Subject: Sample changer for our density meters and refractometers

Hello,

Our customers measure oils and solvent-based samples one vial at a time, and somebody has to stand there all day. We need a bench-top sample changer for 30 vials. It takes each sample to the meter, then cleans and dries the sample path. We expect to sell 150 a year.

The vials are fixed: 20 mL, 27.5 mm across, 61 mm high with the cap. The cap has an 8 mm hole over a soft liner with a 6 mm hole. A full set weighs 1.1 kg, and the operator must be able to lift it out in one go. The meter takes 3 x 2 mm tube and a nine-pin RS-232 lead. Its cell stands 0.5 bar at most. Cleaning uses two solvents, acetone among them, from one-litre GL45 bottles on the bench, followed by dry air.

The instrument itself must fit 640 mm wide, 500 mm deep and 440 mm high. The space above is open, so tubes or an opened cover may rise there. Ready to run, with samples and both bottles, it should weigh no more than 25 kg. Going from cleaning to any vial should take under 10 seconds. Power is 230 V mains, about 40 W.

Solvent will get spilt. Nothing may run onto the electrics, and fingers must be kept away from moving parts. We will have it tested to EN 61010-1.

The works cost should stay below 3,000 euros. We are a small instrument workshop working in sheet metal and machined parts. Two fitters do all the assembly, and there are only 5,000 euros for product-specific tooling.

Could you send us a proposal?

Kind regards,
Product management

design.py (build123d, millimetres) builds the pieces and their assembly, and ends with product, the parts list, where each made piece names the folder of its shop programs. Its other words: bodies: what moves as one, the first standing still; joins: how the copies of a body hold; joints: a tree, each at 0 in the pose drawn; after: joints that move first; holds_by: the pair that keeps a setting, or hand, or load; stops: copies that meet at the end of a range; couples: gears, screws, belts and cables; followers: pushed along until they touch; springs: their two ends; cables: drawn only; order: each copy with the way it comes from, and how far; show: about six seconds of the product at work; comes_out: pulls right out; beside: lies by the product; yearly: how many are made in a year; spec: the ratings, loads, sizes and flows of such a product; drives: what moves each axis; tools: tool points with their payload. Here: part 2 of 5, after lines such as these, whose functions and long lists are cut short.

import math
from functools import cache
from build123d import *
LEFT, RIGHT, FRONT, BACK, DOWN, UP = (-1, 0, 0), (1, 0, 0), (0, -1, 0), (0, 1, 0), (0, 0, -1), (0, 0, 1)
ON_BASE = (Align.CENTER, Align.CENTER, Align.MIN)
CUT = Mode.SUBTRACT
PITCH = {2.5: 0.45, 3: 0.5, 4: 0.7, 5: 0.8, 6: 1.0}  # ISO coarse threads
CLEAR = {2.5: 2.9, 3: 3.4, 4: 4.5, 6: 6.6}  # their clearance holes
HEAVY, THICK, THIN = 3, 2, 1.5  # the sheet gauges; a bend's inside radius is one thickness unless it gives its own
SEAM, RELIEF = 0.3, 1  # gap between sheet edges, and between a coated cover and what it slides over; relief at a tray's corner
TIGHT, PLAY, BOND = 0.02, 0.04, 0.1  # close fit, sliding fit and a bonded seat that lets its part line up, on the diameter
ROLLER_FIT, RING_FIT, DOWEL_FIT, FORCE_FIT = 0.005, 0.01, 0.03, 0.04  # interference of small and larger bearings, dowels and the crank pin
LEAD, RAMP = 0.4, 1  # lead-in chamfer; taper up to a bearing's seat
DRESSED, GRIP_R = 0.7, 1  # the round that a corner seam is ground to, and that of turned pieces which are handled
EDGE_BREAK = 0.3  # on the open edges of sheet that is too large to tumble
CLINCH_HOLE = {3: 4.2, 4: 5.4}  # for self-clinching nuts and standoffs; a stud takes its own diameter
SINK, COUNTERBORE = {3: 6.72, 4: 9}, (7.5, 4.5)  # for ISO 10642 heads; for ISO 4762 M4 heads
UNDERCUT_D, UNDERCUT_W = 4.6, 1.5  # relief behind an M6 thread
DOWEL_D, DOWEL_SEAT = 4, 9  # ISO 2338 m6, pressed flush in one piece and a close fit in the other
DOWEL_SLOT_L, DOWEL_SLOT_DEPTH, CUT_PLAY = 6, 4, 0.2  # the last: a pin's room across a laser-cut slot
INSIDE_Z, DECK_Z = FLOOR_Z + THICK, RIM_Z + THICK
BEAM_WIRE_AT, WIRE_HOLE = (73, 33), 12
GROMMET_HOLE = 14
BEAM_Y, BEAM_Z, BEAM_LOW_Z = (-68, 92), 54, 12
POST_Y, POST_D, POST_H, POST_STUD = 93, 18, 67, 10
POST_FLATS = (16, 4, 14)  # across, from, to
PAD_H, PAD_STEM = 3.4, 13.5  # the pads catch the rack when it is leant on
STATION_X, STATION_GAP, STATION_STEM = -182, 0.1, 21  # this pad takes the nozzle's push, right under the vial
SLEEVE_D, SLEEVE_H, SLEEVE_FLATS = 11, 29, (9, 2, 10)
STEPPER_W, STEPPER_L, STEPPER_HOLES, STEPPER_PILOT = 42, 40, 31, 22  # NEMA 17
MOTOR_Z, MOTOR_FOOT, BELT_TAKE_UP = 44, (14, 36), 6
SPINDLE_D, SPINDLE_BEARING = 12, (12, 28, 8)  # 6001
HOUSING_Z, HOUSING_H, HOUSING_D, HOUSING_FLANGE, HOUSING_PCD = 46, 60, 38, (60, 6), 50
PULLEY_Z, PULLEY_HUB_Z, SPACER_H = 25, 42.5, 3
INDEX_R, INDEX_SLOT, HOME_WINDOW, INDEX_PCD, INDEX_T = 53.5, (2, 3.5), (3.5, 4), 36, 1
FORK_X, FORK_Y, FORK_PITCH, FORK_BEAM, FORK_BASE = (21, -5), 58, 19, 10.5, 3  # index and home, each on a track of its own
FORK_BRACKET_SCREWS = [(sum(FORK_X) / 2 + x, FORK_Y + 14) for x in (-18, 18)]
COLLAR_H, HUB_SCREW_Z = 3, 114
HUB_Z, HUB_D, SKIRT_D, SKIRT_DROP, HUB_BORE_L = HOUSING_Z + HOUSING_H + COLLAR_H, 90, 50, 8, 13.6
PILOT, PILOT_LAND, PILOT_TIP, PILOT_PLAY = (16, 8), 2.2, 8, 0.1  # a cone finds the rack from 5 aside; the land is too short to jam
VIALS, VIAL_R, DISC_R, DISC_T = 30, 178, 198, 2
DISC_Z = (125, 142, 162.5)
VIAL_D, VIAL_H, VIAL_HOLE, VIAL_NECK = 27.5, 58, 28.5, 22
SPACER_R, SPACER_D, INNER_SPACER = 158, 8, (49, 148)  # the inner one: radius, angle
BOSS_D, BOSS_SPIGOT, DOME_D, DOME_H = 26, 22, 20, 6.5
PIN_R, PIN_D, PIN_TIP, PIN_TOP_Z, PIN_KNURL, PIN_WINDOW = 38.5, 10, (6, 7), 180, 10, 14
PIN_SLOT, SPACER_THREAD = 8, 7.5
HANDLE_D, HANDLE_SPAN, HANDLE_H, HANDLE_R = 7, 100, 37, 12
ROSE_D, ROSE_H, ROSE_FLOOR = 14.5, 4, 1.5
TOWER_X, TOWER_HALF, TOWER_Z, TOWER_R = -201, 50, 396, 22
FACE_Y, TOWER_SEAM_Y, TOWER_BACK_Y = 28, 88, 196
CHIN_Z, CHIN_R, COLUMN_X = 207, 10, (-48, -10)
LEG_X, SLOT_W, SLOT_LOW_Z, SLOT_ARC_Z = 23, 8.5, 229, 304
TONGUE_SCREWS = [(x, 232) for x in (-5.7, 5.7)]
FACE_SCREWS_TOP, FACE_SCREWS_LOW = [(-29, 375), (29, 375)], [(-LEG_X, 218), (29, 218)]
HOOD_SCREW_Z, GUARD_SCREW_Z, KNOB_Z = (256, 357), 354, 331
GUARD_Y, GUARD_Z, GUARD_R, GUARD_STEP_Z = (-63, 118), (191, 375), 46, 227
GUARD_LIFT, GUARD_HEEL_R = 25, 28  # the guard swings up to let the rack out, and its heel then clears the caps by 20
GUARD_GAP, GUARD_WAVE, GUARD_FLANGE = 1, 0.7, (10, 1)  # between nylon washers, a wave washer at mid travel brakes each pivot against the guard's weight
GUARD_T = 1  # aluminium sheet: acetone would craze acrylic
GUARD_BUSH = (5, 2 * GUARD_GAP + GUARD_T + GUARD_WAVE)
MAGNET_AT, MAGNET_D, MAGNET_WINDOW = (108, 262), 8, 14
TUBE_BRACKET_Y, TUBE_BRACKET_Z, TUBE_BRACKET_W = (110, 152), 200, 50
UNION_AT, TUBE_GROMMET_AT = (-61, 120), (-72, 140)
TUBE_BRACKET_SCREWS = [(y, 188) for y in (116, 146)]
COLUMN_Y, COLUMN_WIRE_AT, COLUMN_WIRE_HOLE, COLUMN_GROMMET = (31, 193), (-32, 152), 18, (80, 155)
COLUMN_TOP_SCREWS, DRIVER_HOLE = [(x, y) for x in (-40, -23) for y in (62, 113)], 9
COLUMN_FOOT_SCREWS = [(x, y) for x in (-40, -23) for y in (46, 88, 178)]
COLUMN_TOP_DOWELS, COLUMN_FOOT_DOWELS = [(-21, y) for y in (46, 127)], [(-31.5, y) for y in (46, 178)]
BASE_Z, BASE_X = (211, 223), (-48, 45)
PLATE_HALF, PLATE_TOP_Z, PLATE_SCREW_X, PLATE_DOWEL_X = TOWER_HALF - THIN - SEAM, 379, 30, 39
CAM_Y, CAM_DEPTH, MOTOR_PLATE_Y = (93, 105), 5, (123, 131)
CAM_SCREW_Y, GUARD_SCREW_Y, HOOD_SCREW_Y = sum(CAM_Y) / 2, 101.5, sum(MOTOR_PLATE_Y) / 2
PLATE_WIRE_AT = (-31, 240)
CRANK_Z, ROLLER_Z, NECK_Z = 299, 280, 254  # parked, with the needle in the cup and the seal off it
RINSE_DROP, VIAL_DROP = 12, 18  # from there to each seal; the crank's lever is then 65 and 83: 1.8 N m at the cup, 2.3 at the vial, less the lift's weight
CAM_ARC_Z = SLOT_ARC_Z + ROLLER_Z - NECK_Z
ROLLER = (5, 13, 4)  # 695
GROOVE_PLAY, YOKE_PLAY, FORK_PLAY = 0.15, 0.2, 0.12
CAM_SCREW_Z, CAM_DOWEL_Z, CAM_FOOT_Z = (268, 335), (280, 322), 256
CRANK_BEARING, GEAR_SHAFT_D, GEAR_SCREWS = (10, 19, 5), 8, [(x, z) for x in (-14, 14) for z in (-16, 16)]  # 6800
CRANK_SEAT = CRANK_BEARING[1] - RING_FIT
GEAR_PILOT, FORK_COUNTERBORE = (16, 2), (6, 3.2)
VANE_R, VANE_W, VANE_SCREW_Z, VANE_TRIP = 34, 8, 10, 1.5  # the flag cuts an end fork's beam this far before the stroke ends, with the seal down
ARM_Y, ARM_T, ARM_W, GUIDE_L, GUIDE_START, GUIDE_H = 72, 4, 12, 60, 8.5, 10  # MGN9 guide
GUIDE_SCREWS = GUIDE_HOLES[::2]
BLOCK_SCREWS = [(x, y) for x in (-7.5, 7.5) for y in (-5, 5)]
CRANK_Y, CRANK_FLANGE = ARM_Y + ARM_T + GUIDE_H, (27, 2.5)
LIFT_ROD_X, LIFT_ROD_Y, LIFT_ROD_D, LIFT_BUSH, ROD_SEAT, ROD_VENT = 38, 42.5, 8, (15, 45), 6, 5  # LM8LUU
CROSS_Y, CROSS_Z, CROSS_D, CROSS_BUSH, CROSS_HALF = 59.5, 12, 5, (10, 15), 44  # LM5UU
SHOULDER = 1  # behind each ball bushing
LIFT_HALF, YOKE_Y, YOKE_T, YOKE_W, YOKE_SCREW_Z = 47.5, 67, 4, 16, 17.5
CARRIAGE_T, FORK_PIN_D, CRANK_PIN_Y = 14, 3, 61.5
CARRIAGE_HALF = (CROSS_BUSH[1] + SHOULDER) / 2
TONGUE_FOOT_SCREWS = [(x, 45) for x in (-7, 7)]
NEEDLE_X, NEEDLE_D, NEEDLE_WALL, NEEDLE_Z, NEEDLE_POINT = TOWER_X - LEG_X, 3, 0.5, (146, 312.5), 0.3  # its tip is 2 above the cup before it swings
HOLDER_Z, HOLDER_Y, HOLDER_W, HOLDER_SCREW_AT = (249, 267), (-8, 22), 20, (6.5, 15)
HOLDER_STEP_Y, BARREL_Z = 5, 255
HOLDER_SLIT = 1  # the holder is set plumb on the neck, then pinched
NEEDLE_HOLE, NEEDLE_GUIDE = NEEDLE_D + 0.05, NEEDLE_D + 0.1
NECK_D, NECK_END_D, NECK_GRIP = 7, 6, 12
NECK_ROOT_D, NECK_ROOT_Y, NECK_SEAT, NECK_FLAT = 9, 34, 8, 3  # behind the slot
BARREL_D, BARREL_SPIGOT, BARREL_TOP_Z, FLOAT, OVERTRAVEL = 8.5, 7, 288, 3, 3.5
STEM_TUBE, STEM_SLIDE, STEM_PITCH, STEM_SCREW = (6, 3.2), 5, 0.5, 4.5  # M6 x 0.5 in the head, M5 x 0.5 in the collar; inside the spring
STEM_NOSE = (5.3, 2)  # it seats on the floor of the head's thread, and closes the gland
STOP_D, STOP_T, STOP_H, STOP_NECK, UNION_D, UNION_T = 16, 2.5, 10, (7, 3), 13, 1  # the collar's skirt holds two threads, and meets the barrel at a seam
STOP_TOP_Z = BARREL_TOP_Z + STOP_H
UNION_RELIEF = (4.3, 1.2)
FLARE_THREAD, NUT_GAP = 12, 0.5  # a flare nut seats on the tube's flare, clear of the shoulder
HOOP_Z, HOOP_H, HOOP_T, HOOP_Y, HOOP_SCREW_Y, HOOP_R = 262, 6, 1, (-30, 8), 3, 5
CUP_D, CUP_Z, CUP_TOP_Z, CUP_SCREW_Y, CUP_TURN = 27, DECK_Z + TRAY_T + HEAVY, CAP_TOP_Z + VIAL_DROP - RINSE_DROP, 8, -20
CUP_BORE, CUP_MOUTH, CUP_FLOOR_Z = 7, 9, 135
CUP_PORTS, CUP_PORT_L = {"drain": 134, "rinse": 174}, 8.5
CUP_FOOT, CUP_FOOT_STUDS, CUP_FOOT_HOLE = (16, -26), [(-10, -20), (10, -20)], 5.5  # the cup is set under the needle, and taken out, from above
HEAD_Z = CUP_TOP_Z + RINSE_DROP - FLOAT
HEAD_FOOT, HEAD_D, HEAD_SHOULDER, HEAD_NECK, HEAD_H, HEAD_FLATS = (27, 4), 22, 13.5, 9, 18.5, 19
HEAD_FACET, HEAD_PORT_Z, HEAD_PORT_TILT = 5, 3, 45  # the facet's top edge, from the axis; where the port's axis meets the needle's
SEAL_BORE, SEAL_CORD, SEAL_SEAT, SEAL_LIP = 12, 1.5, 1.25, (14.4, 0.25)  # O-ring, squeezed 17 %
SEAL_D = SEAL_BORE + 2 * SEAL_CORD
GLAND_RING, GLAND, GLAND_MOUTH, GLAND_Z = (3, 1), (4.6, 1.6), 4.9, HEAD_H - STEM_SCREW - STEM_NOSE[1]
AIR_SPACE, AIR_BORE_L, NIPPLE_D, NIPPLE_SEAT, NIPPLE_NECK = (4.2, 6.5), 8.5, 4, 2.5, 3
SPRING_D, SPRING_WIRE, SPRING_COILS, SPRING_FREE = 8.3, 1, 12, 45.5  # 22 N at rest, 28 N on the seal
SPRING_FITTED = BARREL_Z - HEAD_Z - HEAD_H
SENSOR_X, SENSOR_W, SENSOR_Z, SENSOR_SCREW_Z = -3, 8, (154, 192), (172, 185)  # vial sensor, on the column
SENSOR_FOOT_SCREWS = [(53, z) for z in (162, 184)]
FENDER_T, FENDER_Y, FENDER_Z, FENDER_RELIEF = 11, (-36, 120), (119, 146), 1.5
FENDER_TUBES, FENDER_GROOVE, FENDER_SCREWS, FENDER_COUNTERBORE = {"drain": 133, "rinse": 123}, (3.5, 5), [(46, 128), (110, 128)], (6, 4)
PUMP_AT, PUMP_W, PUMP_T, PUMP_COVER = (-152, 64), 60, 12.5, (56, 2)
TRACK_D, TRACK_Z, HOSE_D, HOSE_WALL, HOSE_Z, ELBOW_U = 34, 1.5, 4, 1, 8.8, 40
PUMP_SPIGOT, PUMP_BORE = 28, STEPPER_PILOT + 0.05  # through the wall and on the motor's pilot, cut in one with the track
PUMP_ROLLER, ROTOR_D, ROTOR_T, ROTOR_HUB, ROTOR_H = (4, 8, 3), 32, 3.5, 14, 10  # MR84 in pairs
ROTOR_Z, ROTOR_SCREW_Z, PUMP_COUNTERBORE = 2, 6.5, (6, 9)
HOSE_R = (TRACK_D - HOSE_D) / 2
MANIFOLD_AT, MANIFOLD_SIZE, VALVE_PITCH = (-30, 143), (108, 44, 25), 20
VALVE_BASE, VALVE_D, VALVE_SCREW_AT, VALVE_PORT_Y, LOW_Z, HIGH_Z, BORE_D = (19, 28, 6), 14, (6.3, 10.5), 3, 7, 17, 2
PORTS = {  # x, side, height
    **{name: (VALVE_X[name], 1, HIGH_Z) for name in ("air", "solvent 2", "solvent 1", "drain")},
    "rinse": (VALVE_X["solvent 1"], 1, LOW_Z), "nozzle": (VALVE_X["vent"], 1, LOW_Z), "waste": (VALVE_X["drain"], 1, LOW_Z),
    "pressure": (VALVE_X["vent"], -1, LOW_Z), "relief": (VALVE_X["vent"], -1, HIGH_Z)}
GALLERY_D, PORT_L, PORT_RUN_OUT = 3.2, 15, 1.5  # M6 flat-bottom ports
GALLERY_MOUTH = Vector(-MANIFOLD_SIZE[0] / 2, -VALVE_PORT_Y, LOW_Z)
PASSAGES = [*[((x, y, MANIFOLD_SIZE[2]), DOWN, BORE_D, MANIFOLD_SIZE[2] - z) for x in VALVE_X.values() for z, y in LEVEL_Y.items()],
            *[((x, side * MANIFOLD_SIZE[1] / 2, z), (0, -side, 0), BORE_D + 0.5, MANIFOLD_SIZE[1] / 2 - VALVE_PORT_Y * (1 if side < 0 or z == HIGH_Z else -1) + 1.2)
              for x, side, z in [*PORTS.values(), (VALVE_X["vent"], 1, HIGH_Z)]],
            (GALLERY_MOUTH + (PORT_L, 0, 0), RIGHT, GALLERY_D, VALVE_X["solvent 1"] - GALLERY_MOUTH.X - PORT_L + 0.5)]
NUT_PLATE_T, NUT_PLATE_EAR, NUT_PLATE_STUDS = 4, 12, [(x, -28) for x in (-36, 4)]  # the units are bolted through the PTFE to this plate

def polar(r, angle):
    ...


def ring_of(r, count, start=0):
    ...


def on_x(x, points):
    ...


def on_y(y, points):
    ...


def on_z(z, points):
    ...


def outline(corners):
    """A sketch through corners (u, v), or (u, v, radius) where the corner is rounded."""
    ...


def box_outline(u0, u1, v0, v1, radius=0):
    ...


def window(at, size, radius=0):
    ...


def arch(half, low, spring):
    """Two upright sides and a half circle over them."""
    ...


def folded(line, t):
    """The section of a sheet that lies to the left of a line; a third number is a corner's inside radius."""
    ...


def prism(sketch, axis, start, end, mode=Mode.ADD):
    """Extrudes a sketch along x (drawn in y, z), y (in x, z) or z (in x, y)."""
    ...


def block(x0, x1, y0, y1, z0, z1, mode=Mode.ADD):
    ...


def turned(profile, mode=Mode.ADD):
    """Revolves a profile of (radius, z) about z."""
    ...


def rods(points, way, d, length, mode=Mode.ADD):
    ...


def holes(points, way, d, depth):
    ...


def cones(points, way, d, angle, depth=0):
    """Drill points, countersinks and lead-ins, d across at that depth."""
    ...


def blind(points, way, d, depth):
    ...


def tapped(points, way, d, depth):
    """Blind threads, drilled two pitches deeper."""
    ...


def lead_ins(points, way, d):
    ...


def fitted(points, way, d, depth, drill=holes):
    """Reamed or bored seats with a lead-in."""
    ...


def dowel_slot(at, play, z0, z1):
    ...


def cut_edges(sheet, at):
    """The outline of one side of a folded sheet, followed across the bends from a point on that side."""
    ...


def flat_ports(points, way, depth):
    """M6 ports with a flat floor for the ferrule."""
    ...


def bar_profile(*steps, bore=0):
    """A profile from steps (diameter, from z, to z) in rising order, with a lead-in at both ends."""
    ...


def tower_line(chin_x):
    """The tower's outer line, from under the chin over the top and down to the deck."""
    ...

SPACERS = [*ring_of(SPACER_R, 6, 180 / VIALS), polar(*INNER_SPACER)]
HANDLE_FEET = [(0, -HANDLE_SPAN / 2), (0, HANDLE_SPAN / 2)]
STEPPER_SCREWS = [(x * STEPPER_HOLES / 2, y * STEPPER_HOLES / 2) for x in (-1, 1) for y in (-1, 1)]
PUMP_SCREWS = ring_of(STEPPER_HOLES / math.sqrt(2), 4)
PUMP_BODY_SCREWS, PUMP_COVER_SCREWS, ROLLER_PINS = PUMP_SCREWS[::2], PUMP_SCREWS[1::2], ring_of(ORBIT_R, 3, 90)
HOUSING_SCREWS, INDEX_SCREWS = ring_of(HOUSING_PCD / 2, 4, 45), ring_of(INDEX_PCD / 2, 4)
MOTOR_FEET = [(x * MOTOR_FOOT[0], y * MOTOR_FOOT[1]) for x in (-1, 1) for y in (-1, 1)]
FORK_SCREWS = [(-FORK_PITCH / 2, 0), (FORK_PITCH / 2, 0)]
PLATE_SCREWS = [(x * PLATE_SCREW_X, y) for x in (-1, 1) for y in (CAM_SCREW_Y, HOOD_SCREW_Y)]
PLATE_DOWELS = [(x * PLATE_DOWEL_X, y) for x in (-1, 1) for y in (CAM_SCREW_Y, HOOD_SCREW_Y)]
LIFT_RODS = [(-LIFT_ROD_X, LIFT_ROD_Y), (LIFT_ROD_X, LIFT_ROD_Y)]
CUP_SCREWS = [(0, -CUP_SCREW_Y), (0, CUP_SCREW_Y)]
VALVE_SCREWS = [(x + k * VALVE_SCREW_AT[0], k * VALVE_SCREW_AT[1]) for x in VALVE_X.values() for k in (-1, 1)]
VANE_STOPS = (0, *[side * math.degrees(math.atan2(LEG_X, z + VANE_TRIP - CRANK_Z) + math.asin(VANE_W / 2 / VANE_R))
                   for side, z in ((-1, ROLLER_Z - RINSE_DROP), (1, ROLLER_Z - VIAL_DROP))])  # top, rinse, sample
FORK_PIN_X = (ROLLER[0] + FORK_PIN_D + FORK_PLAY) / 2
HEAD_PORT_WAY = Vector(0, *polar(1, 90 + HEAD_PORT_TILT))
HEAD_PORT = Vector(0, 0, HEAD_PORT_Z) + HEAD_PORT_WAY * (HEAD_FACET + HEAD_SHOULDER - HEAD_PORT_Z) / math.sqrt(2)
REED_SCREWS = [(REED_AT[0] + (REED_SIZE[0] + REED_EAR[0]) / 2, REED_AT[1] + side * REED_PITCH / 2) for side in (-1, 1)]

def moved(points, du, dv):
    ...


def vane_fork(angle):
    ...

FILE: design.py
def spanner_flats(across, low, high, d):
    for side in (-1, 1):
        block(side * across / 2, side * d, -d, d, low, high, CUT)


@cache
def make_post():
    with BuildPart() as post:
        turned(bar_profile((6, -POST_STUD, -UNDERCUT_W), (UNDERCUT_D, -UNDERCUT_W, 0), (POST_D, 0, POST_H)))
        tapped([(0, 0, POST_H)], DOWN, 6, PAD_STEM + 1.5)
        spanner_flats(*POST_FLATS, POST_D)
    return post.part


def stemmed_pad(stem):
    turned(bar_profile((6, -stem, -UNDERCUT_W), (UNDERCUT_D, -UNDERCUT_W, 0), (POST_D - 2, 0, PAD_H)))


@cache
def make_glide_pad():
    with BuildPart() as pad:
        stemmed_pad(PAD_STEM)
    return pad.part


def make_station_pad():
    with BuildPart() as pad:
        stemmed_pad(STATION_STEM)
    return pad.part


@cache
def make_foot_sleeve():
    with BuildPart() as sleeve:
        turned(bar_profile((SLEEVE_D, 0, SLEEVE_H), bore=6))
        spanner_flats(*SLEEVE_FLATS, SLEEVE_D)
    return sleeve.part


def make_spindle_housing():
    seat, width = (SPINDLE_BEARING[1] - TIGHT) / 2, SPINDLE_BEARING[2]
    with BuildPart() as housing:
        turned(bar_profile((HOUSING_FLANGE[0], 0, HOUSING_FLANGE[1]), (HOUSING_D, HOUSING_FLANGE[1], HOUSING_H)))
        turned([(0, 0), (seat + LEAD, 0), (seat, LEAD), (seat, width), (seat - 2, width), (seat - 2, HOUSING_H - width), (seat, HOUSING_H - width),
                (seat, HOUSING_H - LEAD), (seat + LEAD, HOUSING_H), (0, HOUSING_H)], CUT)
        holes(on_z(0, HOUSING_SCREWS), UP, 4, HOUSING_FLANGE[1])
    return housing.part


def make_spindle():
    collar = HOUSING_Z + HOUSING_H
    seat = collar - SPINDLE_BEARING[2]
    with BuildPart() as spindle:
        # the upper bearing is pressed on; the lower one slides on, and is bonded under the wave washer's preload
        turned(bar_profile((SPINDLE_D - TIGHT, PULLEY_Z, seat - RAMP), (SPINDLE_D + RING_FIT, seat, collar), (SPINDLE_D + 4, collar, HUB_Z), (SPINDLE_D - TIGHT, HUB_Z, DISC_Z[0] - 4)))
        for z in (PULLEY_HUB_Z - 4, HUB_SCREW_Z):
            block(-SPINDLE_D, SPINDLE_D, -SPINDLE_D, 1 - SPINDLE_D / 2, z - 3.5, z + 3.5, CUT)
    return spindle.part


def make_spindle_spacer():
    with BuildPart() as spacer:
        turned(bar_profile((SPINDLE_D + 4, 0, SPACER_H), bore=SPINDLE_D + 0.1))
    return spacer.part


def make_hub():
    top, pilot = DISC_Z[0] - HUB_Z, (PILOT[0] - PILOT_PLAY) / 2
    with BuildPart() as hub:
        turned([*bar_profile((SKIRT_D, -SKIRT_DROP, top - 6), (HUB_D, top - 6, top))[:-1], (pilot, top), (pilot, top + PILOT_LAND), (PILOT_TIP / 2, top + PILOT[1]), (0, top + PILOT[1])])
        holes([(0, 0, 0)], DOWN, SKIRT_D - 6, SKIRT_DROP)
        fitted([(0, 0, 0)], UP, SPINDLE_D, HUB_BORE_L, blind)
        prism(window((PIN_R, 0), (PIN_SLOT, PIN_TIP[0]), PIN_TIP[0] / 2), "z", top - 6, top, CUT)
        holes([(0, -SKIRT_D / 2, HUB_SCREW_Z - HUB_Z)], BACK, 5, SKIRT_D / 2 - 3)
    return hub.part


def make_index_disc():
    index, home = (Vector(x, FORK_Y - FORK_BEAM) for x in FORK_X)  # where the two beams cross the disc
    with BuildPart() as disc:
        with BuildSketch():
            Circle(INDEX_R)
            with PolarLocations(INDEX_R, VIALS, index.get_angle(Vector(RIGHT))):
                Rectangle(2 * INDEX_SLOT[1], INDEX_SLOT[0], mode=CUT)
            with PolarLocations(home.length, 1, home.get_angle(Vector(RIGHT))):  # open for one index pulse in a turn
                Rectangle(*HOME_WINDOW, mode=CUT)
        extrude(amount=INDEX_T)
        holes([(0, 0, 0)], UP, SPINDLE_D + 2, INDEX_T)
        holes(on_z(0, INDEX_SCREWS), UP, CLEAR[3], INDEX_T)
    return disc.part


def make_fork_bracket():
    top, level = BEAM_Z - THICK, PULLEY_Z - INDEX_T / 2
    with BuildPart() as bracket:
        prism(folded([(FORK_Y + 20, top), (FORK_Y, top), (FORK_Y, level - 6)], HEAVY), "x", min(FORK_X) - 15, max(FORK_X) + 15)
        holes(on_z(top, FORK_BRACKET_SCREWS), DOWN, 3, HEAVY)
        holes(on_y(FORK_Y, [at for x in FORK_X for at in moved(FORK_SCREWS, x, level)]), BACK, CLEAR[3], HEAVY)
    return bracket.part


def make_motor_bracket():
    leg, toe, foot = STEPPER_W / 2 + 5, MOTOR_FOOT[1] + 8, INSIDE_Z + THICK
    with BuildPart() as bracket:
        prism(folded([(toe, foot), (leg, foot), (leg, MOTOR_Z), (-leg, MOTOR_Z), (-leg, foot), (-toe, foot)], THICK), "x", -23, 23)
        holes([(0, 0, MOTOR_Z)], DOWN, STEPPER_PILOT + 0.2, THICK)
        holes(on_z(MOTOR_Z, STEPPER_SCREWS), DOWN, CLEAR[3], THICK)
        holes(on_z(INSIDE_Z, MOTOR_FEET), UP, CLINCH_HOLE[4], THICK)
    return bracket.part


# ---------------------------------------------------------------- rack

def rack_disc(broken):
    plate = Cylinder(DISC_R, DISC_T, align=ON_BASE)
    if broken:
        chamfer(plate.edges().filter_by(GeomType.CIRCLE), EDGE_BREAK)


def make_bottom_disc(broken=True):
    with BuildPart() as disc:
        rack_disc(broken)
        holes([(0, 0, 0)], UP, BOSS_SPIGOT + 0.1, DISC_T)
        holes([(PIN_R, 0, 0)], UP, PIN_TIP[0], DISC_T)
        holes(on_z(0, SPACERS), UP, CLEAR[3], DISC_T)
    return disc.part


def make_middle_disc(broken=True):
    with BuildPart() as disc:
        rack_disc(broken)
        holes(on_z(0, ring_of(VIAL_R, VIALS, 180)), UP, VIAL_HOLE, DISC_T)
        holes([(0, 0, 0)], UP, BOSS_D + 0.4, DISC_T)
        holes([(PIN_R, 0, 0)], UP, PIN_D + 0.4, DISC_T)
        holes(on_z(0, SPACERS), UP, CLEAR[3], DISC_T)
    return disc.part


def make_top_disc(broken=True):
    with BuildPart() as disc:
        rack_disc(broken)
        holes(on_z(0, ring_of(VIAL_R, VIALS, 180)), UP, VIAL_HOLE, DISC_T)
        holes([(0, 0, 0)], UP, DOME_D + 0.2, DISC_T)
        holes([(PIN_R, 0, 0)], UP, PIN_WINDOW, DISC_T)
        holes(on_z(0, HANDLE_FEET), UP, CLEAR[4], DISC_T)
        holes(on_z(0, SPACERS), UP, 3, DISC_T)
    return disc.part


@cache
def make_lower_spacer():
    with BuildPart() as spacer:
        turned(bar_profile((SPACER_D, 0, DISC_Z[1] - DISC_Z[0] - DISC_T), bore=CLEAR[3]))
    return spacer.part


@cache
def make_upper_spacer():
    length = DISC_Z[2] - DISC_Z[1] - DISC_T
    with BuildPart() as spacer:
        turned(bar_profile((SPACER_D, 0, length), bore=3 - PITCH[3]))
        for z, way in ((0, UP), (length, DOWN)):
            holes([(0, 0, z)], way, 3, SPACER_THREAD)
    return spacer.part


def make_rack_boss():
    shoulder = DISC_Z[2] - DISC_Z[0]
    top, bore = shoulder + DISC_T + DOME_H, PILOT[0] / 2
    with BuildPart() as boss:
        turned([(0, PILOT[1] + 2), (bore, PILOT[1] + 2), (bore, 1.2), (bore + 1, 0.2), (BOSS_SPIGOT / 2 - LEAD, 0.2), (BOSS_SPIGOT / 2, 0.2 + LEAD), (BOSS_SPIGOT / 2, DISC_T), (BOSS_D / 2, DISC_T),
                (BOSS_D / 2, shoulder), (DOME_D / 2, shoulder), (DOME_D / 2, top, 5), (0, top)])
    return boss.part


def make_drive_pin():
    top = PIN_TOP_Z - DISC_Z[0] - DISC_T
    with BuildPart() as pin:
        turned([*bar_profile((PIN_TIP[0] - PLAY, -PIN_TIP[1], 0), (PIN_D, 0, top))[:-3], (PIN_D / 2, top, GRIP_R), (0, top)])
    return pin.part


def make_handle():
    half = HANDLE_SPAN / 2
    with BuildPart() as handle:
        with BuildLine(Plane.YZ) as path:
            FilletPolyline((-half, 0), (-half, HANDLE_H), (half, HANDLE_H), (half, 0), radius=HANDLE_R)
        with BuildSketch(Plane.XY):
            with Locations(HANDLE_FEET[0]):
                Circle(HANDLE_D / 2)
        sweep(path=path.wire())
        tapped(on_z(0, HANDLE_FEET), UP, 4, 10)
    return handle.part


@cache
def make_handle_rose():
    with BuildPart() as rose:
        turned([*bar_profile((ROSE_D, 0, ROSE_H), bore=CLEAR[4])[:-3], (ROSE_D / 2, ROSE_H, GRIP_R), (CLEAR[4] / 2, ROSE_H)])
        holes([(0, 0, ROSE_H)], DOWN, HANDLE_D + 0.2, ROSE_H - ROSE_FLOOR)
    return rose.part


# ---------------------------------------------------------------- tower covers

def tower_plate():
    return outline([(COLUMN_X[1], DECK_Z + RELIEF), *tower_line(COLUMN_X[1])])


def tower_band():
    return folded([(x, z, r - THIN) for x, z, r in tower_line(COLUMN_X[1] + SEAM)], THIN)


def break_band(band, weld_y):
    """Breaks the edges of a tower cover, but for the one that is welded."""
    for z in (TOWER_Z, TOWER_Z - THIN):
        chamfer([e for e in cut_edges(band, (0, (weld_y + TOWER_SEAM_Y) / 2, z)) if abs(e.center().Y - weld_y) > THIN], EDGE_BREAK)


def make_tower_face():
    with BuildPart() as face:
        prism(tower_plate(), "y", FACE_Y, FACE_Y + THIN)
        fillet(face.edges().group_by(Axis.Y)[0], DRESSED)
        prism(arch(LEG_X + SLOT_W / 2, SLOT_LOW_Z, SLOT_ARC_Z), "y", FACE_Y, FACE_Y + THIN, CUT)
        holes(on_y(FACE_Y, FACE_SCREWS_TOP + FACE_SCREWS_LOW), BACK, CLEAR[3], THIN)
    return face.part


def make_tower_band(broken=True):
    with BuildPart() as band:
        prism(tower_band(), "y", FACE_Y + THIN, TOWER_SEAM_Y - SEAM)
        if broken:
            break_band(band, FACE_Y + THIN)
    return band.part


def make_tower_hood(broken=True):
    with BuildPart() as hood:
        prism(tower_band(), "y", TOWER_SEAM_Y, TOWER_BACK_Y - THIN)
        for x in (-TOWER_HALF, TOWER_HALF - THIN):
            holes(on_x(x, [(HOOD_SCREW_Y, z) for z in HOOD_SCREW_Z] + [(GUARD_SCREW_Y, GUARD_SCREW_Z)]), RIGHT, CLEAR[3], THIN)
        holes([(TOWER_HALF, GUARD_SCREW_Y, KNOB_Z)], LEFT, CLEAR[4], THIN)
        holes(on_x(-TOWER_HALF, TUBE_BRACKET_SCREWS), RIGHT, 3, THIN)
        holes(on_x(-TOWER_HALF, [MAGNET_AT]), RIGHT, MAGNET_WINDOW, THIN)
        if broken:
            break_band(hood, TOWER_BACK_Y - THIN)
    return hood.part


def make_tower_back():
    with BuildPart() as back:
        prism(tower_plate(), "y", TOWER_BACK_Y - THIN, TOWER_BACK_Y)
        fillet(back.edges().group_by(Axis.Y)[-1], DRESSED)
    return back.part


def make_slot_tongue():
    y = FACE_Y + THIN
    with BuildPart() as tongue:
        prism(arch(LEG_X - SLOT_W / 2, BASE_Z[1] + RELIEF, SLOT_ARC_Z), "y", y, y + THIN)
        holes(on_y(y, TONGUE_SCREWS), BACK, CLEAR[2.5], THIN)
    return tongue.part


def make_tongue_bracket():
    y = FACE_Y + 2 * THIN
    with BuildPart() as bracket:
        prism(folded([(y, BASE_Z[1] + 18), (y, BASE_Z[1]), (y + 20, BASE_Z[1])], HEAVY), "x", -13, 13)
        holes(on_y(y, TONGUE_SCREWS), BACK, 2.5, HEAVY)
        holes(on_z(BASE_Z[1], TONGUE_FOOT_SCREWS), UP, CLEAR[3], HEAVY)
    return bracket.part


def make_guard():
    x, (front, back) = TOWER_HALF + GUARD_GAP + GUARD_T, GUARD_Y
    hub, swing = (GUARD_R + GUARD_T - x, front + GUARD_T + GUARD_R), GUARD_SCREW_Z - KNOB_Z
    lash = math.degrees((CLEAR[4] - 4) / 2 / swing)
    with BuildPart() as guard:
        prism(folded([(-x, back), (-x, front, GUARD_R), (x, front, GUARD_R), (x, back)], GUARD_T), "z", *GUARD_Z)
        # the left flank steps over the console's top
        prism(outline([hub, *moved([polar(2 * GUARD_R, 215)], *hub), (-2 * x, back), (hub[0], back)]), "z", GUARD_Z[0], GUARD_STEP_Z, CUT)
        heel, *corners = guard.edges().filter_by(Axis.X).group_by(Axis.Y)[-1].sort_by(Axis.Z)
        fillet(corners, 6)
        fillet(heel, GUARD_HEEL_R)
        holes([(-x, GUARD_SCREW_Y, GUARD_SCREW_Z)], RIGHT, GUARD_BUSH[0] + SEAM, 2 * x)
        holes(on_x(-x, [MAGNET_AT]), RIGHT, MAGNET_D + BOND, GUARD_T)
        # the knob clamps in this slot, whose ends are the stops
        with BuildSketch(Plane.YZ.offset(x)):
            SlotArc(Edge.make_circle(swing, Plane((GUARD_SCREW_Y, GUARD_SCREW_Z)), 270 + lash, 270 + GUARD_LIFT - lash), CLEAR[4])
        extrude(amount=-GUARD_T, mode=CUT)
    return guard.part


@cache
def make_guard_bush():
    with BuildPart() as bush:
        turned(bar_profile((GUARD_BUSH[0], 0, GUARD_BUSH[1]), (GUARD_FLANGE[0], GUARD_BUSH[1], GUARD_BUSH[1] + GUARD_FLANGE[1]), bore=3.2))
    return bush.part


def make_tube_bracket():
    x = -TOWER_HALF
    with BuildPart() as bracket:
        prism(folded([(x, TUBE_BRACKET_Z - 18), (x, TUBE_BRACKET_Z), (x - TUBE_BRACKET_W, TUBE_BRACKET_Z)], THICK), "y", *TUBE_BRACKET_Y)
        holes(on_x(x, TUBE_BRACKET_SCREWS), LEFT, CLEAR[3], THICK)
        holes(on_z(TUBE_BRACKET_Z, [UNION_AT]), DOWN, CLEAR[6], THICK)
        holes(on_z(TUBE_BRACKET_Z, [TUBE_GROMMET_AT]), DOWN, GROMMET_HOLE, THICK)
    return bracket.part


# ---------------------------------------------------------------- needle drive

def make_column():
    corner, (left, right), (front, back), top = 2 * HEAVY + RELIEF, COLUMN_X, COLUMN_Y, BASE_Z[0]
    with BuildPart() as column:
        prism(folded([(left, DECK_Z), (right, DECK_Z), (right, top), (left, top)], HEAVY), "y", front + corner, back - corner)
        prism(folded([(left, front), (right, front), (right, back), (left, back)], HEAVY), "z", DECK_Z + corner, top - corner)
        for y in (front, back - HEAVY):
            block(left, right - corner, y, y + HEAVY, DECK_Z, top)
        holes(on_z(top, COLUMN_TOP_SCREWS), DOWN, CLEAR[4], HEAVY)
        holes(on_z(top, COLUMN_TOP_DOWELS), DOWN, DOWEL_D - DOWEL_FIT, HEAVY)
        holes(on_z(DECK_Z, COLUMN_FOOT_DOWELS), UP, DOWEL_D - DOWEL_FIT, HEAVY)
        holes(on_z(DECK_Z, COLUMN_TOP_SCREWS), UP, DRIVER_HOLE, HEAVY)
        holes(on_z(DECK_Z, COLUMN_FOOT_SCREWS), UP, CLINCH_HOLE[4], HEAVY)
        holes(on_z(DECK_Z, [COLUMN_WIRE_AT]), UP, COLUMN_WIRE_HOLE + 3, HEAVY)
        holes(on_z(top, [COLUMN_WIRE_AT]), DOWN, COLUMN_WIRE_HOLE, HEAVY)
        holes(on_x(right, [COLUMN_GROMMET]), LEFT, GROMMET_HOLE, HEAVY)
        holes(on_x(right, SENSOR_FOOT_SCREWS + FENDER_SCREWS), LEFT, 3, HEAVY)
    return column.part

def make_base_plate():
    (low, top), front = BASE_Z, FACE_Y + THIN
    with BuildPart() as plate:
        block(*BASE_X, front, MOTOR_PLATE_Y[1] + 3, low, top)
        fitted(on_z(top, LIFT_RODS), DOWN, LIFT_ROD_D + TIGHT, ROD_SEAT)
        for z, way in ((top, DOWN), (low, UP)):
            fitted(on_z(z, PLATE_DOWELS), way, DOWEL_D - DOWEL_FIT, top - low)
        locating, clocking = COLUMN_TOP_DOWELS
        fitted(on_z(low, [locating]), UP, DOWEL_D + TIGHT, top - low)
        dowel_slot(clocking, PLAY, low, low + DOWEL_SLOT_DEPTH)
        chamfer(plate.faces().sort_by(Axis.Z)[0].inner_wires().sort_by_distance((*clocking, low))[0].edges(), LEAD)
        holes(on_z(top, LIFT_RODS), DOWN, ROD_VENT, top - low)
        holes(on_z(low, PLATE_SCREWS), UP, CLEAR[4], top - low)
        holes(on_z(low, PLATE_SCREWS), UP, *COUNTERBORE)
        holes(on_z(low, COLUMN_TOP_SCREWS), UP, 4, top - low)
        holes(on_z(top, TONGUE_FOOT_SCREWS), DOWN, 3, top - low)
        tapped(on_y(front, FACE_SCREWS_LOW), BACK, 3, 7.5)
    return plate.part


def frame_plate(front, back, screw_y):
    """An upright plate of the needle drive, tapped in its top and bottom edges and dowelled to the base."""
    prism(outline([(-PLATE_HALF, BASE_Z[1]), (PLATE_HALF, BASE_Z[1]), (PLATE_HALF, PLATE_TOP_Z, 8), (-PLATE_HALF, PLATE_TOP_Z, 8)]), "y", front, back)
    for z, way in ((BASE_Z[1], UP), (PLATE_TOP_Z, DOWN)):
        tapped([(x, screw_y, z) for x in (-PLATE_SCREW_X, PLATE_SCREW_X)], way, 4, 10)
    fitted([(x, screw_y, BASE_Z[1]) for x in (-PLATE_DOWEL_X, PLATE_DOWEL_X)], UP, DOWEL_D + TIGHT, DOWEL_SEAT, blind)


def crank_seat(y, way, through, bore):
    fitted([(0, y, CRANK_Z)], way, CRANK_SEAT, CRANK_BEARING[2])
    holes([(0, y, CRANK_Z)], way, bore, through)


def make_cam_plate():
    front, back = CAM_Y
    half, stop = LEG_X + ROLLER[1] / 2 + GROOVE_PLAY, ROLLER[1] / 2 + 0.5
    rinse, low, top = ROLLER_Z - RINSE_DROP - stop, ROLLER_Z - VIAL_DROP - stop, CAM_ARC_Z + half
    step = ROLLER[1] / 2 - LEG_X - 0.5
    with BuildPart() as plate:
        frame_plate(front, back, CAM_SCREW_Y)
        # outer flank of the U groove; its two ends are the hard stops
        prism(outline([(-half, rinse, 4.5), (step, rinse, 1), (step, low, 4.5), (half, low, 4.5), (half, top, half), (-half, top, half)]), "y", front, front + CAM_DEPTH, CUT)
        crank_seat(back, FRONT, back - front, CRANK_BEARING[1] - 3)
        holes([(0, back, z) for z in CAM_SCREW_Z], FRONT, 4, back - front)
        fitted([(0, front + CAM_DEPTH, z) for z in CAM_DOWEL_Z], BACK, DOWEL_D - DOWEL_FIT, back - front)
        for x, way in ((-PLATE_HALF, RIGHT), (PLATE_HALF, LEFT)):
            tapped([(x, GUARD_SCREW_Y, GUARD_SCREW_Z)], way, 3, 8)
        tapped([(PLATE_HALF, GUARD_SCREW_Y, KNOB_Z)], LEFT, 4, 8)
        tapped(on_y(back, REED_SCREWS), FRONT, 3, 7)
    return plate.part


def make_cam_tongue():
    half, y = LEG_X - ROLLER[1] / 2, CAM_Y[0]
    with BuildPart() as cam:
        prism(outline([(-half, CAM_FOOT_Z, 4), (half, CAM_FOOT_Z, 0), (half, CAM_ARC_Z + half, half), (-half, CAM_ARC_Z + half, half)]), "y", y, y + CAM_DEPTH)
        holes([(0, y, CRANK_Z)], BACK, CRANK_BEARING[0] + 4, CAM_DEPTH)
        holes([(0, y, z) for z in CAM_SCREW_Z], BACK, CLEAR[4], CAM_DEPTH)
        cones([(0, y, z) for z in CAM_SCREW_Z], BACK, SINK[4], 90)
        fitted([(0, y + CAM_DEPTH, z) for z in CAM_DOWEL_Z], FRONT, DOWEL_D + TIGHT, CAM_DEPTH)
    return cam.part


def make_motor_plate():
    front, back = MOTOR_PLATE_Y
    forks = [(vane_fork(angle) * Pos(*at, front - back)).position for angle in VANE_STOPS for at in FORK_SCREWS]
    with BuildPart() as plate:
        frame_plate(front, back, HOOD_SCREW_Y)
        # the gearmotor's pilot sits in line with the bearing; its screws and the forks' are driven from the rear
        crank_seat(front, BACK, back - front, GEAR_PILOT[0] + TIGHT)
        lead_ins([(0, back, CRANK_Z)], FRONT, GEAR_PILOT[0] + TIGHT)
        holes(on_y(front, moved(GEAR_SCREWS, 0, CRANK_Z)), BACK, 4, back - front)
        holes(forks, FRONT, CLEAR[3], back - front)
        holes(forks, FRONT, *FORK_COUNTERBORE)
        holes(on_y(front, [PLATE_WIRE_AT]), BACK, WIRE_HOLE, back - front)
        for y, way in ((front, BACK), (back, FRONT)):
            cones(on_y(y, [PLATE_WIRE_AT]), way, WIRE_HOLE + 2, 90)
        for x, way in ((-PLATE_HALF, RIGHT), (PLATE_HALF, LEFT)):
            tapped([(x, HOOD_SCREW_Y, z) for z in HOOD_SCREW_Z], way, 3, 8)
    return plate.part


def make_top_bracket():
    front, top = FACE_Y + THIN, PLATE_TOP_Z + HEAVY
    with BuildPart() as bracket:
        prism(folded([(MOTOR_PLATE_Y[1] + 2, top), (front, top, HEAVY / 2), (front, top - 16)], HEAVY), "x", -LIFT_ROD_X - 6, LIFT_ROD_X + 6)
        holes(on_z(top, PLATE_SCREWS + LIFT_RODS), DOWN, CLEAR[4], HEAVY)
        holes(on_y(front, FACE_SCREWS_TOP), BACK, 3, HEAVY)
    return bracket.part


def make_crank_shaft():
    d, seat, end = CRANK_BEARING[0], CAM_Y[1] - CRANK_BEARING[2] - CRANK_Y, MOTOR_PLATE_Y[1] - 2 - CRANK_Y
    vane, free = CAM_Y[1] + VANE_SCREW_Z - CRANK_Y, seat + CRANK_BEARING[2]
    with BuildPart() as shaft:
        # the front bearing is pressed on and locates the shaft; the rear one floats
        turned(bar_profile((CRANK_FLANGE[0], 0, CRANK_FLANGE[1]), (d + 2, CRANK_FLANGE[1], seat), (d + RING_FIT, seat, free), (d - RING_FIT, free + RAMP, end), (GEAR_SHAFT_D - 2 * PLAY, end, end + 20)))
        holes(on_z(0, BLOCK_SCREWS), UP, CLEAR[3], CRANK_FLANGE[1])
        block(-d, d, -d, 1 - d / 2, vane - 3.5, vane + 3.5, CUT)
        block(-d, d, -d, 1 - GEAR_SHAFT_D / 2, end + 1, end + 20, CUT)
    return shaft.part


def make_crank_vane():
    length, d = MOTOR_PLATE_Y[0] - CAM_Y[1] - 0.2, CRANK_BEARING[0]
    with BuildPart() as vane:
        rods([(0, 0, 0)], UP, d + 2.5, length)
        rods([(0, 0, 0.5)], UP, d + 12, length - 3.5)
        block(-VANE_W / 2, VANE_W / 2, 0, VANE_R + 1, 0.5, 4.5)
        block(-VANE_W / 2, VANE_W / 2, VANE_R - 1, VANE_R + 1, 4.5, 11)
        fillet(vane.edges().filter_by(Axis.Z).filter_by(lambda e: d / 2 < e.center().Y < d + 2 and abs(e.center().X) > VANE_W / 2 - 0.1), 4)
        holes([(0, 0, 0)], UP, d + TIGHT, length)
        holes([(0, -d / 2 - 6, VANE_SCREW_Z)], BACK, 4, 8)
    return vane.part


def make_crank_arm():
    with BuildPart() as arm:
        prism(outline([(-ARM_W / 2, -GUIDE_START - GUIDE_L, 2), (ARM_W / 2, -GUIDE_START - GUIDE_L, 2), (ARM_W / 2, ARM_W / 2, ARM_W / 2), (-ARM_W / 2, ARM_W / 2, ARM_W / 2)]), "z", 0, ARM_T)
        fitted([(0, 0, ARM_T)], DOWN, ROLLER[0] + 1, ARM_T)
        holes(on_z(0, GUIDE_SCREWS), UP, 3, ARM_T)
    return arm.part


def make_crank_pin():
    d, yoke, cam = ROLLER[0], YOKE_Y - ARM_Y, CAM_Y[0] + 0.5 - ARM_Y
    with BuildPart() as pin:
        turned(bar_profile((d - RING_FIT, CRANK_PIN_Y - ARM_Y, yoke - RAMP), (d + ROLLER_FIT, yoke, yoke + YOKE_T), (d + 1 + FORCE_FIT, yoke + YOKE_T, ARM_T), (d + 2.5, ARM_T, cam), (d + ROLLER_FIT, cam, cam + ROLLER[2])))
    return pin.part


@cache
def make_lift_block():
    half, wall = (LIFT_BUSH[1] + SHOULDER) / 2, LIFT_HALF - LIFT_ROD_X
    inner, rear = LEG_X + CARRIAGE_HALF + 1 - LIFT_ROD_X, YOKE_Y - LIFT_ROD_Y
    with BuildPart() as lift:
        block(-wall, wall, 0.5 - wall, wall, -half, half)
        block(inner, wall, 0, rear, -half, half)
        fitted([(0, 0, half)], DOWN, LIFT_BUSH[0] + BOND, LIFT_BUSH[1])
        holes([(0, 0, half)], DOWN, LIFT_BUSH[0] - 3, 2 * half)
        # each cross rod is pressed in one block and slides in the other, so the lift comes apart at its yoke screws
        for side in (-1, 1):
            fitted([(inner, CROSS_Y - LIFT_ROD_Y, side * CROSS_Z)], RIGHT, CROSS_D + side * TIGHT, CROSS_HALF + 0.5 - LIFT_ROD_X - inner, blind)
        tapped([(2, rear, z) for z in (-YOKE_SCREW_Z, YOKE_SCREW_Z)], FRONT, 3, 7.5)
    return lift.part


@cache
def make_yoke_bar():
    flank = (ROLLER[1] + YOKE_PLAY) / 2
    screws = [(x, YOKE_T, YOKE_SCREW_Z) for x in (-LIFT_ROD_X - 2, LIFT_ROD_X + 2)]
    with BuildPart() as bar:
        prism(box_outline(-LIFT_HALF, LIFT_HALF, flank, flank + YOKE_W, 1), "y", 0, YOKE_T)
        holes(screws, FRONT, CLEAR[3], YOKE_T)
        cones(screws, FRONT, SINK[3], 90)
    return bar.part


def make_carriage():
    half, deep, neck = CARRIAGE_HALF, CARRIAGE_T / 2, NECK_Z - ROLLER_Z
    bushings = [(half, 0, z) for z in (-CROSS_Z, CROSS_Z)]
    with BuildPart() as carriage:
        prism(box_outline(-deep, deep, neck - half, CROSS_Z + deep, 2), "x", -half, half)
        block(-half, half, 1, deep, -5, 5, CUT)
        fitted(bushings, LEFT, CROSS_BUSH[0] + TIGHT, CROSS_BUSH[1])
        holes(bushings, LEFT, CROSS_D + 2, 2 * half)
        fitted([(x, -deep, 0) for x in (-FORK_PIN_X, FORK_PIN_X)], BACK, FORK_PIN_D - DOWEL_FIT, 2 * deep)
        fitted([(0, -deep, neck)], BACK, NECK_SEAT, 2 * deep)
        holes([(0, 0, neck - half)], UP, 4, half)
    return carriage.part


# ---------------------------------------------------------------- nozzle and rinse cup

def make_neck():
    length = CROSS_Y - CARRIAGE_T / 2 - HOLDER_Y[1]
    flat, root = CROSS_Y - HOLDER_Y[1], NECK_ROOT_Y - HOLDER_Y[1]
    with BuildPart() as neck:
        turned(bar_profile((NECK_END_D - TIGHT, -NECK_GRIP, 0), (NECK_D, 0, root), (NECK_ROOT_D, root, length), (NECK_SEAT - TIGHT, length, length + NECK_GRIP)))
        block(-NECK_D, NECK_D, -NECK_D, -NECK_FLAT, flat - 2.5, flat + 2.5, CUT)
    return neck.part


def make_needle_holder():
    (low, top), half = HOLDER_Z, HOLDER_W / 2
    with BuildPart() as holder:
        prism(box_outline(-half, half, *HOLDER_Y, 1.5), "z", low, top)
        block(-half, half, HOLDER_Y[0], HOLDER_STEP_Y, low, BARREL_Z, CUT)
        holes([(0, 0, top)], DOWN, BARREL_SPIGOT, top - low)
        cones([(0, 0, top)], DOWN, BARREL_SPIGOT + 0.6, 90)
        blind([(0, HOLDER_Y[1], NECK_Z)], FRONT, NECK_END_D, NECK_GRIP + 2)
        block(0, half, HOLDER_STEP_Y, HOLDER_Y[1], NECK_Z - HOLDER_SLIT / 2, NECK_Z + HOLDER_SLIT / 2, CUT)
        holes([(*HOLDER_SCREW_AT, top)], DOWN, CLEAR[3], top - NECK_Z)
        holes([(*HOLDER_SCREW_AT, low)], UP, 3, NECK_Z - low)
        for x, way in ((-half, RIGHT), (half, LEFT)):
            tapped([(x, HOOP_SCREW_Y, HOOP_Z)], way, 2.5, 4)
    return holder.part


def make_needle_barrel():
    shoulder, top = HOLDER_Z[1] - BARREL_Z, BARREL_TOP_Z - BARREL_Z
    with BuildPart() as barrel:
        turned(bar_profile((BARREL_SPIGOT - PLAY, 0, shoulder), (BARREL_D, shoulder, top), bore=STEM_SLIDE))
    return barrel.part


def make_nozzle_stem():
    step, top = SPRING_FITTED - FLOAT - OVERTRAVEL, BARREL_TOP_Z + STEM_SCREW - HEAD_Z - HEAD_H
    bore, nose, r, slide, foot = STEM_TUBE[1] / 2, STEM_NOSE[0] / 2, STEM_TUBE[0] / 2, (STEM_SLIDE - PLAY) / 2, GLAND_Z - HEAD_H
    with BuildPart() as stem:
        # the step is the head's upper stop
        turned([(bore, foot), (nose, foot), (nose, -STEM_SCREW), (r, r - nose - STEM_SCREW), (r, step), (slide, step), (slide, top - LEAD), (slide - LEAD, top), (bore, top)])
    return stem.part


def make_stop_collar():
    disc = STOP_H - STOP_T
    neck = disc - STOP_NECK[1]
    with BuildPart() as collar:
        turned(bar_profile((BARREL_D, 0, neck), (STOP_NECK[0], neck, disc), (STOP_D, disc, STOP_H), bore=STEM_SLIDE))
    return collar.part


def make_needle():
    r, bore, length = NEEDLE_D / 2, NEEDLE_D / 2 - NEEDLE_WALL, NEEDLE_Z[1] - NEEDLE_Z[0]
    with BuildPart() as needle:
        turned([(bore, 0), (r - NEEDLE_POINT, 0), (r, NEEDLE_POINT), (r, length), (bore, length)])
    return needle.part


def make_needle_union():
    top, (relief, width) = NEEDLE_Z[1] - STOP_TOP_Z, UNION_RELIEF
    with BuildPart() as union:
        turned(bar_profile((STEM_SLIDE, -STEM_SCREW, -width), (relief, -width, 0), (UNION_D, 0, UNION_T), (UNDERCUT_D, UNION_T, UNION_T + UNDERCUT_W), (6, UNION_T + UNDERCUT_W, top), bore=NEEDLE_HOLE))
    return union.part


def make_seal_head():
    foot, r, neck, lip, rim = HEAD_FOOT[0] / 2, HEAD_D / 2, HEAD_NECK / 2, SEAL_LIP[0] / 2, HEAD_FOOT[1]
    with BuildPart() as head:
        turned([(lip, 0), (foot - LEAD, 0), (foot, LEAD), (foot, rim - LEAD), (foot - LEAD, rim), (r, rim), (r, HEAD_SHOULDER), (neck, HEAD_SHOULDER), (neck, HEAD_H), (0, HEAD_H),
                (0, SEAL_SEAT), (SEAL_D / 2, SEAL_SEAT), (SEAL_D / 2, SEAL_LIP[1]), (lip, SEAL_LIP[1])])
        spanner_flats(HEAD_FLATS, rim, HEAD_H, HEAD_D)
        prism(outline([(-HEAD_FACET, HEAD_SHOULDER), (-foot, HEAD_SHOULDER), (-foot, HEAD_SHOULDER + HEAD_FACET - foot)]), "x", -r, r, CUT)
        holes([(0, 0, HEAD_H)], DOWN, NEEDLE_GUIDE, HEAD_H)
        # the stem's thread, and under its floor the gland with its lead-in
        holes([(0, 0, HEAD_H)], DOWN, STEM_TUBE[0], STEM_SCREW + STEM_PITCH)
        holes([(0, 0, GLAND_Z)], UP, STEM_TUBE[0] - STEM_PITCH, HEAD_H)
        holes([(0, 0, GLAND_Z)], DOWN, *GLAND)
        cones([(0, 0, GLAND_Z)], DOWN, GLAND_MOUTH, 60)
        blind([(0, 0, 0)], UP, *AIR_SPACE)  # air passage round the needle
        blind([HEAD_PORT + HEAD_PORT_WAY], -HEAD_PORT_WAY, NIPPLE_D, NIPPLE_SEAT + 1)
        blind([HEAD_PORT], -HEAD_PORT_WAY, BORE_D, AIR_BORE_L)
    return head.part


def make_air_nipple():
    with BuildPart() as nipple:
        turned(bar_profile((NIPPLE_D - PLAY, -NIPPLE_SEAT, NIPPLE_NECK), (6, NIPPLE_NECK, NIPPLE_NECK + FLARE_THREAD), bore=BORE_D))
    return nipple.part


def make_nozzle_spring():
    with BuildPart() as spring:
        rods([(0, 0, 0)], UP, SPRING_D, SPRING_FITTED)
        holes([(0, 0, 0)], UP, SPRING_D - 2 * SPRING_WIRE, SPRING_FITTED)
    return spring.part


def make_tube_hoop():
    x, (front, back) = HOLDER_W / 2 + HOOP_T, HOOP_Y
    with BuildPart() as hoop:
        prism(folded([(-x, back), (-x, front, HOOP_R), (x, front, HOOP_R), (x, back)], HOOP_T), "z", -HOOP_H / 2, HOOP_H / 2)
        holes([(-x, HOOP_SCREW_Y, 0)], RIGHT, CLEAR[2.5], 2 * x)
    return hoop.part


def make_rinse_cup():
    top = CUP_TOP_Z - CUP_Z
    with BuildPart() as cup:
        turned(bar_profile((CUP_D, 0, top)))
        blind([(0, 0, top)], DOWN, CUP_BORE, CUP_TOP_Z - CUP_FLOOR_Z)
        cones([(0, 0, top)], DOWN, CUP_MOUTH, 90)
        tapped(on_z(0, CUP_SCREWS), UP, 4, 8)
        for z in CUP_PORTS.values():
            flat_ports([(0, -CUP_D / 2, z - CUP_Z)], BACK, CUP_PORT_L)
            blind([(0, -CUP_D / 2, z - CUP_Z)], BACK, BORE_D, CUP_D / 2)
    return cup.part


def make_cup_foot():
    half, front = CUP_FOOT
    with BuildPart() as foot:
        prism(outline([(-half, front, 4), (half, front, 4), (half, half, half), (-half, half, half)]), "z", 0, HEAVY)
        holes(on_z(0, CUP_FOOT_STUDS), UP, CUP_FOOT_HOLE, HEAVY)
        holes(on_z(0, CUP_SCREWS), UP, CLEAR[4], HEAVY)
        cones(on_z(0, CUP_SCREWS), UP, SINK[4], 90)
    return foot.part


def make_sensor_bracket():
    x, y = COLUMN_X[1], COLUMN_Y[0]
    with BuildPart() as bracket:
        prism(folded([(x, y + 29), (x, y), (SENSOR_X + SENSOR_W / 2, y)], THIN), "z", *SENSOR_Z)
        fillet(bracket.edges().filter_by(Axis.Y).group_by(Axis.X)[-1], 2)
        holes([(SENSOR_X, y, z) for z in SENSOR_SCREW_Z], BACK, CLEAR[3], THIN)
        holes(on_x(x, SENSOR_FOOT_SCREWS), RIGHT, CLEAR[3], THIN)
    return bracket.part


def make_rack_fender():
    x, (front, back), (width, depth) = COLUMN_X[1], FENDER_Y, FENDER_GROOVE
    with BuildPart() as fender:
        prism(box_outline(*FENDER_Y, *FENDER_Z, 3), "x", x, x + FENDER_T)
        block(x, x + FENDER_RELIEF, front, COLUMN_Y[0], *FENDER_Z, CUT)  # it passes the cup
        for z in FENDER_TUBES.values():
            block(x, x + depth, front, back, z - width / 2, z + width / 2, CUT)
        holes(on_x(x, FENDER_SCREWS), RIGHT, CLEAR[3], FENDER_T)
        holes(on_x(x + FENDER_T, FENDER_SCREWS), LEFT, *FENDER_COUNTERBORE)
    return fender.part


# ---------------------------------------------------------------- pump and manifold

def make_pump_housing():
    with BuildPart() as housing:
        prism(window((0, 0), (PUMP_W, PUMP_W), 4), "z", 0, PUMP_T)
        rods([(0, 0, 0)], DOWN, PUMP_SPIGOT, THICK)
        holes([(0, 0, TRACK_Z)], UP, TRACK_D, PUMP_T)
        fitted([(0, 0, -THICK)], UP, PUMP_BORE, PUMP_T)
        for v in (-HOSE_R, 0, HOSE_R):  # the middle channel takes the key for the rotor's screw
            block(0, PUMP_W, v - HOSE_D / 2, v + HOSE_D / 2, HOSE_Z - HOSE_D / 2, PUMP_T, CUT)
        holes(on_z(0, PUMP_SCREWS), UP, CLEAR[3], PUMP_T)
        holes(on_z(PUMP_T, PUMP_BODY_SCREWS), DOWN, *PUMP_COUNTERBORE)  # the motor stays put when the cover comes off
    return housing.part


def make_pump_rotor():
    with BuildPart() as rotor:
        turned(bar_profile((ROTOR_D, 0, ROTOR_T), (ROTOR_HUB, ROTOR_T, ROTOR_H), bore=5 + TIGHT))
        fitted(on_z(ROTOR_T, ROLLER_PINS), DOWN, PUMP_ROLLER[0] - DOWEL_FIT, ROTOR_T)
        holes([(0, -ROTOR_HUB / 2, ROTOR_SCREW_Z)], BACK, 3, ROTOR_HUB / 2)
    return rotor.part


def make_pump_cover():
    with BuildPart() as cover:
        rods([(0, 0, 0)], UP, *PUMP_COVER)
        holes(on_z(0, PUMP_COVER_SCREWS), UP, CLEAR[3], PUMP_COVER[1])
    return cover.part


def make_manifold():
    length, width, height = MANIFOLD_SIZE
    with BuildPart() as manifold:
        Box(length, width, height, align=ON_BASE)
        holes(on_z(0, VALVE_SCREWS), UP, CLEAR[3], height)
        flat_ports([GALLERY_MOUTH], RIGHT, PORT_L)
        for x, side, z in PORTS.values():
            flat_ports([(x, side * width / 2, z)], (0, -side, 0), PORT_L)
        for mouth, way, d, depth in PASSAGES:
            blind([mouth], way, d, depth)
    return manifold.part


def make_nut_plate():
    length, width, _ = MANIFOLD_SIZE
    with BuildPart() as plate:
        prism(box_outline(-length / 2, length / 2, -width / 2 - NUT_PLATE_EAR, width / 2, 3), "z", -NUT_PLATE_T, 0)
        holes(on_z(0, VALVE_SCREWS), DOWN, 3, NUT_PLATE_T)
        holes(on_z(0, NUT_PLATE_STUDS), DOWN, CLEAR[4], NUT_PLATE_T)
    return plate.part


# ---------------------------------------------------------------- bought parts

def shank(d, length):
    turned([(0, -length), (0.38 * d, -length), (d / 2, 0.12 * d - length), (d / 2, 0), (0, 0)])


def hex_socket(across, top, depth):
    with BuildSketch(Plane.XY.offset(top)) as socket:
        RegularPolygon(across / 2, 6, major_radius=False)
    extrude(socket.sketch, amount=-depth, mode=CUT)


@cache
def pan_screw(d, length):  # ISO 7045
    head, high = {2.5: (5, 2.1), 3: (5.6, 2.4), 4: (8, 3.1)}[d]
    with BuildPart() as screw:
        shank(d, length)
        turned([(0, 0), (head / 2, 0), (head / 2, high, 0.55 * high), (0, high)])
        for u, v in ((0.5, 0.11), (0.11, 0.5)):
            block(-u * d, u * d, -v * d, v * d, 0.4 * high, high, CUT)
    return screw.part


@cache
def cap_screw(d, length):  # ISO 4762
    head, key = {3: (5.5, 2.5), 4: (7, 3)}[d]
    with BuildPart() as screw:
        shank(d, length)
        turned([(0, 0), (head / 2, 0), (head / 2, 0.9 * d), (head / 2 - 0.1 * d, d), (0, d)])
        hex_socket(key, d, 0.55 * d)
    return screw.part


@cache
def button_screw(d, length):  # ISO 7380
    head, high, key = {3: (5.7, 1.65, 2), 4: (7.6, 2.2, 2.5)}[d]
    with BuildPart() as screw:
        shank(d, length)
        turned([(0, 0), (head / 2, 0), (head / 2, 0.15 * high), (0.36 * head, 0.75 * high, d), (0.2 * head, high), (0, high)])
        hex_socket(key, high, 0.6 * high)
    return screw.part


@cache
def sunk_screw(d, length):  # ISO 10642
    with BuildPart() as screw:
        shank(d, length)
        turned([(0, 0), (0, -0.62 * d), (d / 2, -0.62 * d), (1.12 * d, 0)])
        hex_socket({3: 2, 4: 2.5}[d], 0, 0.44 * d)
    return screw.part


@cache
def set_screw(d, length):  # ISO 4026
    with BuildPart() as screw:
        shank(d, length)
        hex_socket(d / 2, 0, 0.4 * min(length, d + 1))
    return screw.part


@cache
def hexagon(across, height, bore):
    """Nuts and threaded pillars."""
    with BuildPart() as nut:
        with BuildSketch():
            RegularPolygon(across / 2, 6, major_radius=False)
            Circle(bore / 2, mode=CUT)
        extrude(amount=height)
    return nut.part


@cache
def sleeve(bore, d, length):
    """Washers, ball bushings and standoffs."""
    with BuildPart() as ring:
        rods([(0, 0, 0)], UP, d, length)
        holes([(0, 0, 0)], UP, bore, length)
    return ring.part


@cache
def bearing(bore, d, width):
    with BuildPart() as ring:
        add(sleeve(bore, d, width))
        chamfer(ring.edges().filter_by(GeomType.CIRCLE), 0.25)
    return ring.part


def inner_ring(bore, d, width):
    return bearing(bore, bore + 0.32 * (d - bore), width)


def outer_ring(bore, d, width):
    return bearing(bore + 0.32 * (d - bore) + 0.5, d, width)


@cache
def clinch_nut(d):
    body, high = {3: (6.3, 1.5), 4: (7.9, 2)}[d]
    with BuildPart() as nut:
        turned([(d / 2, -0.9), (CLINCH_HOLE[d] / 2, -0.9), (CLINCH_HOLE[d] / 2, 0), (body / 2, 0), (body / 2, high), (d / 2, high)])
    return nut.part


@cache
def make_jack_post():
    with BuildPart() as post:
        add(hexagon(4.75, 3, 2.85))
        shank(3, 6)
    return post.part


@cache
def round_pin(d, length):
    """Dowels, studs and ground shafts."""
    with BuildPart() as pin:
        turned(bar_profile((d, 0, length)))
    return pin.part


@cache
def make_lift_rod():
    length = PLATE_TOP_Z - BASE_Z[1] + ROD_SEAT
    with BuildPart() as rod:
        turned(bar_profile((LIFT_ROD_D, 0, length)))
        tapped([(0, 0, length)], DOWN, 4, 10)
    return rod.part
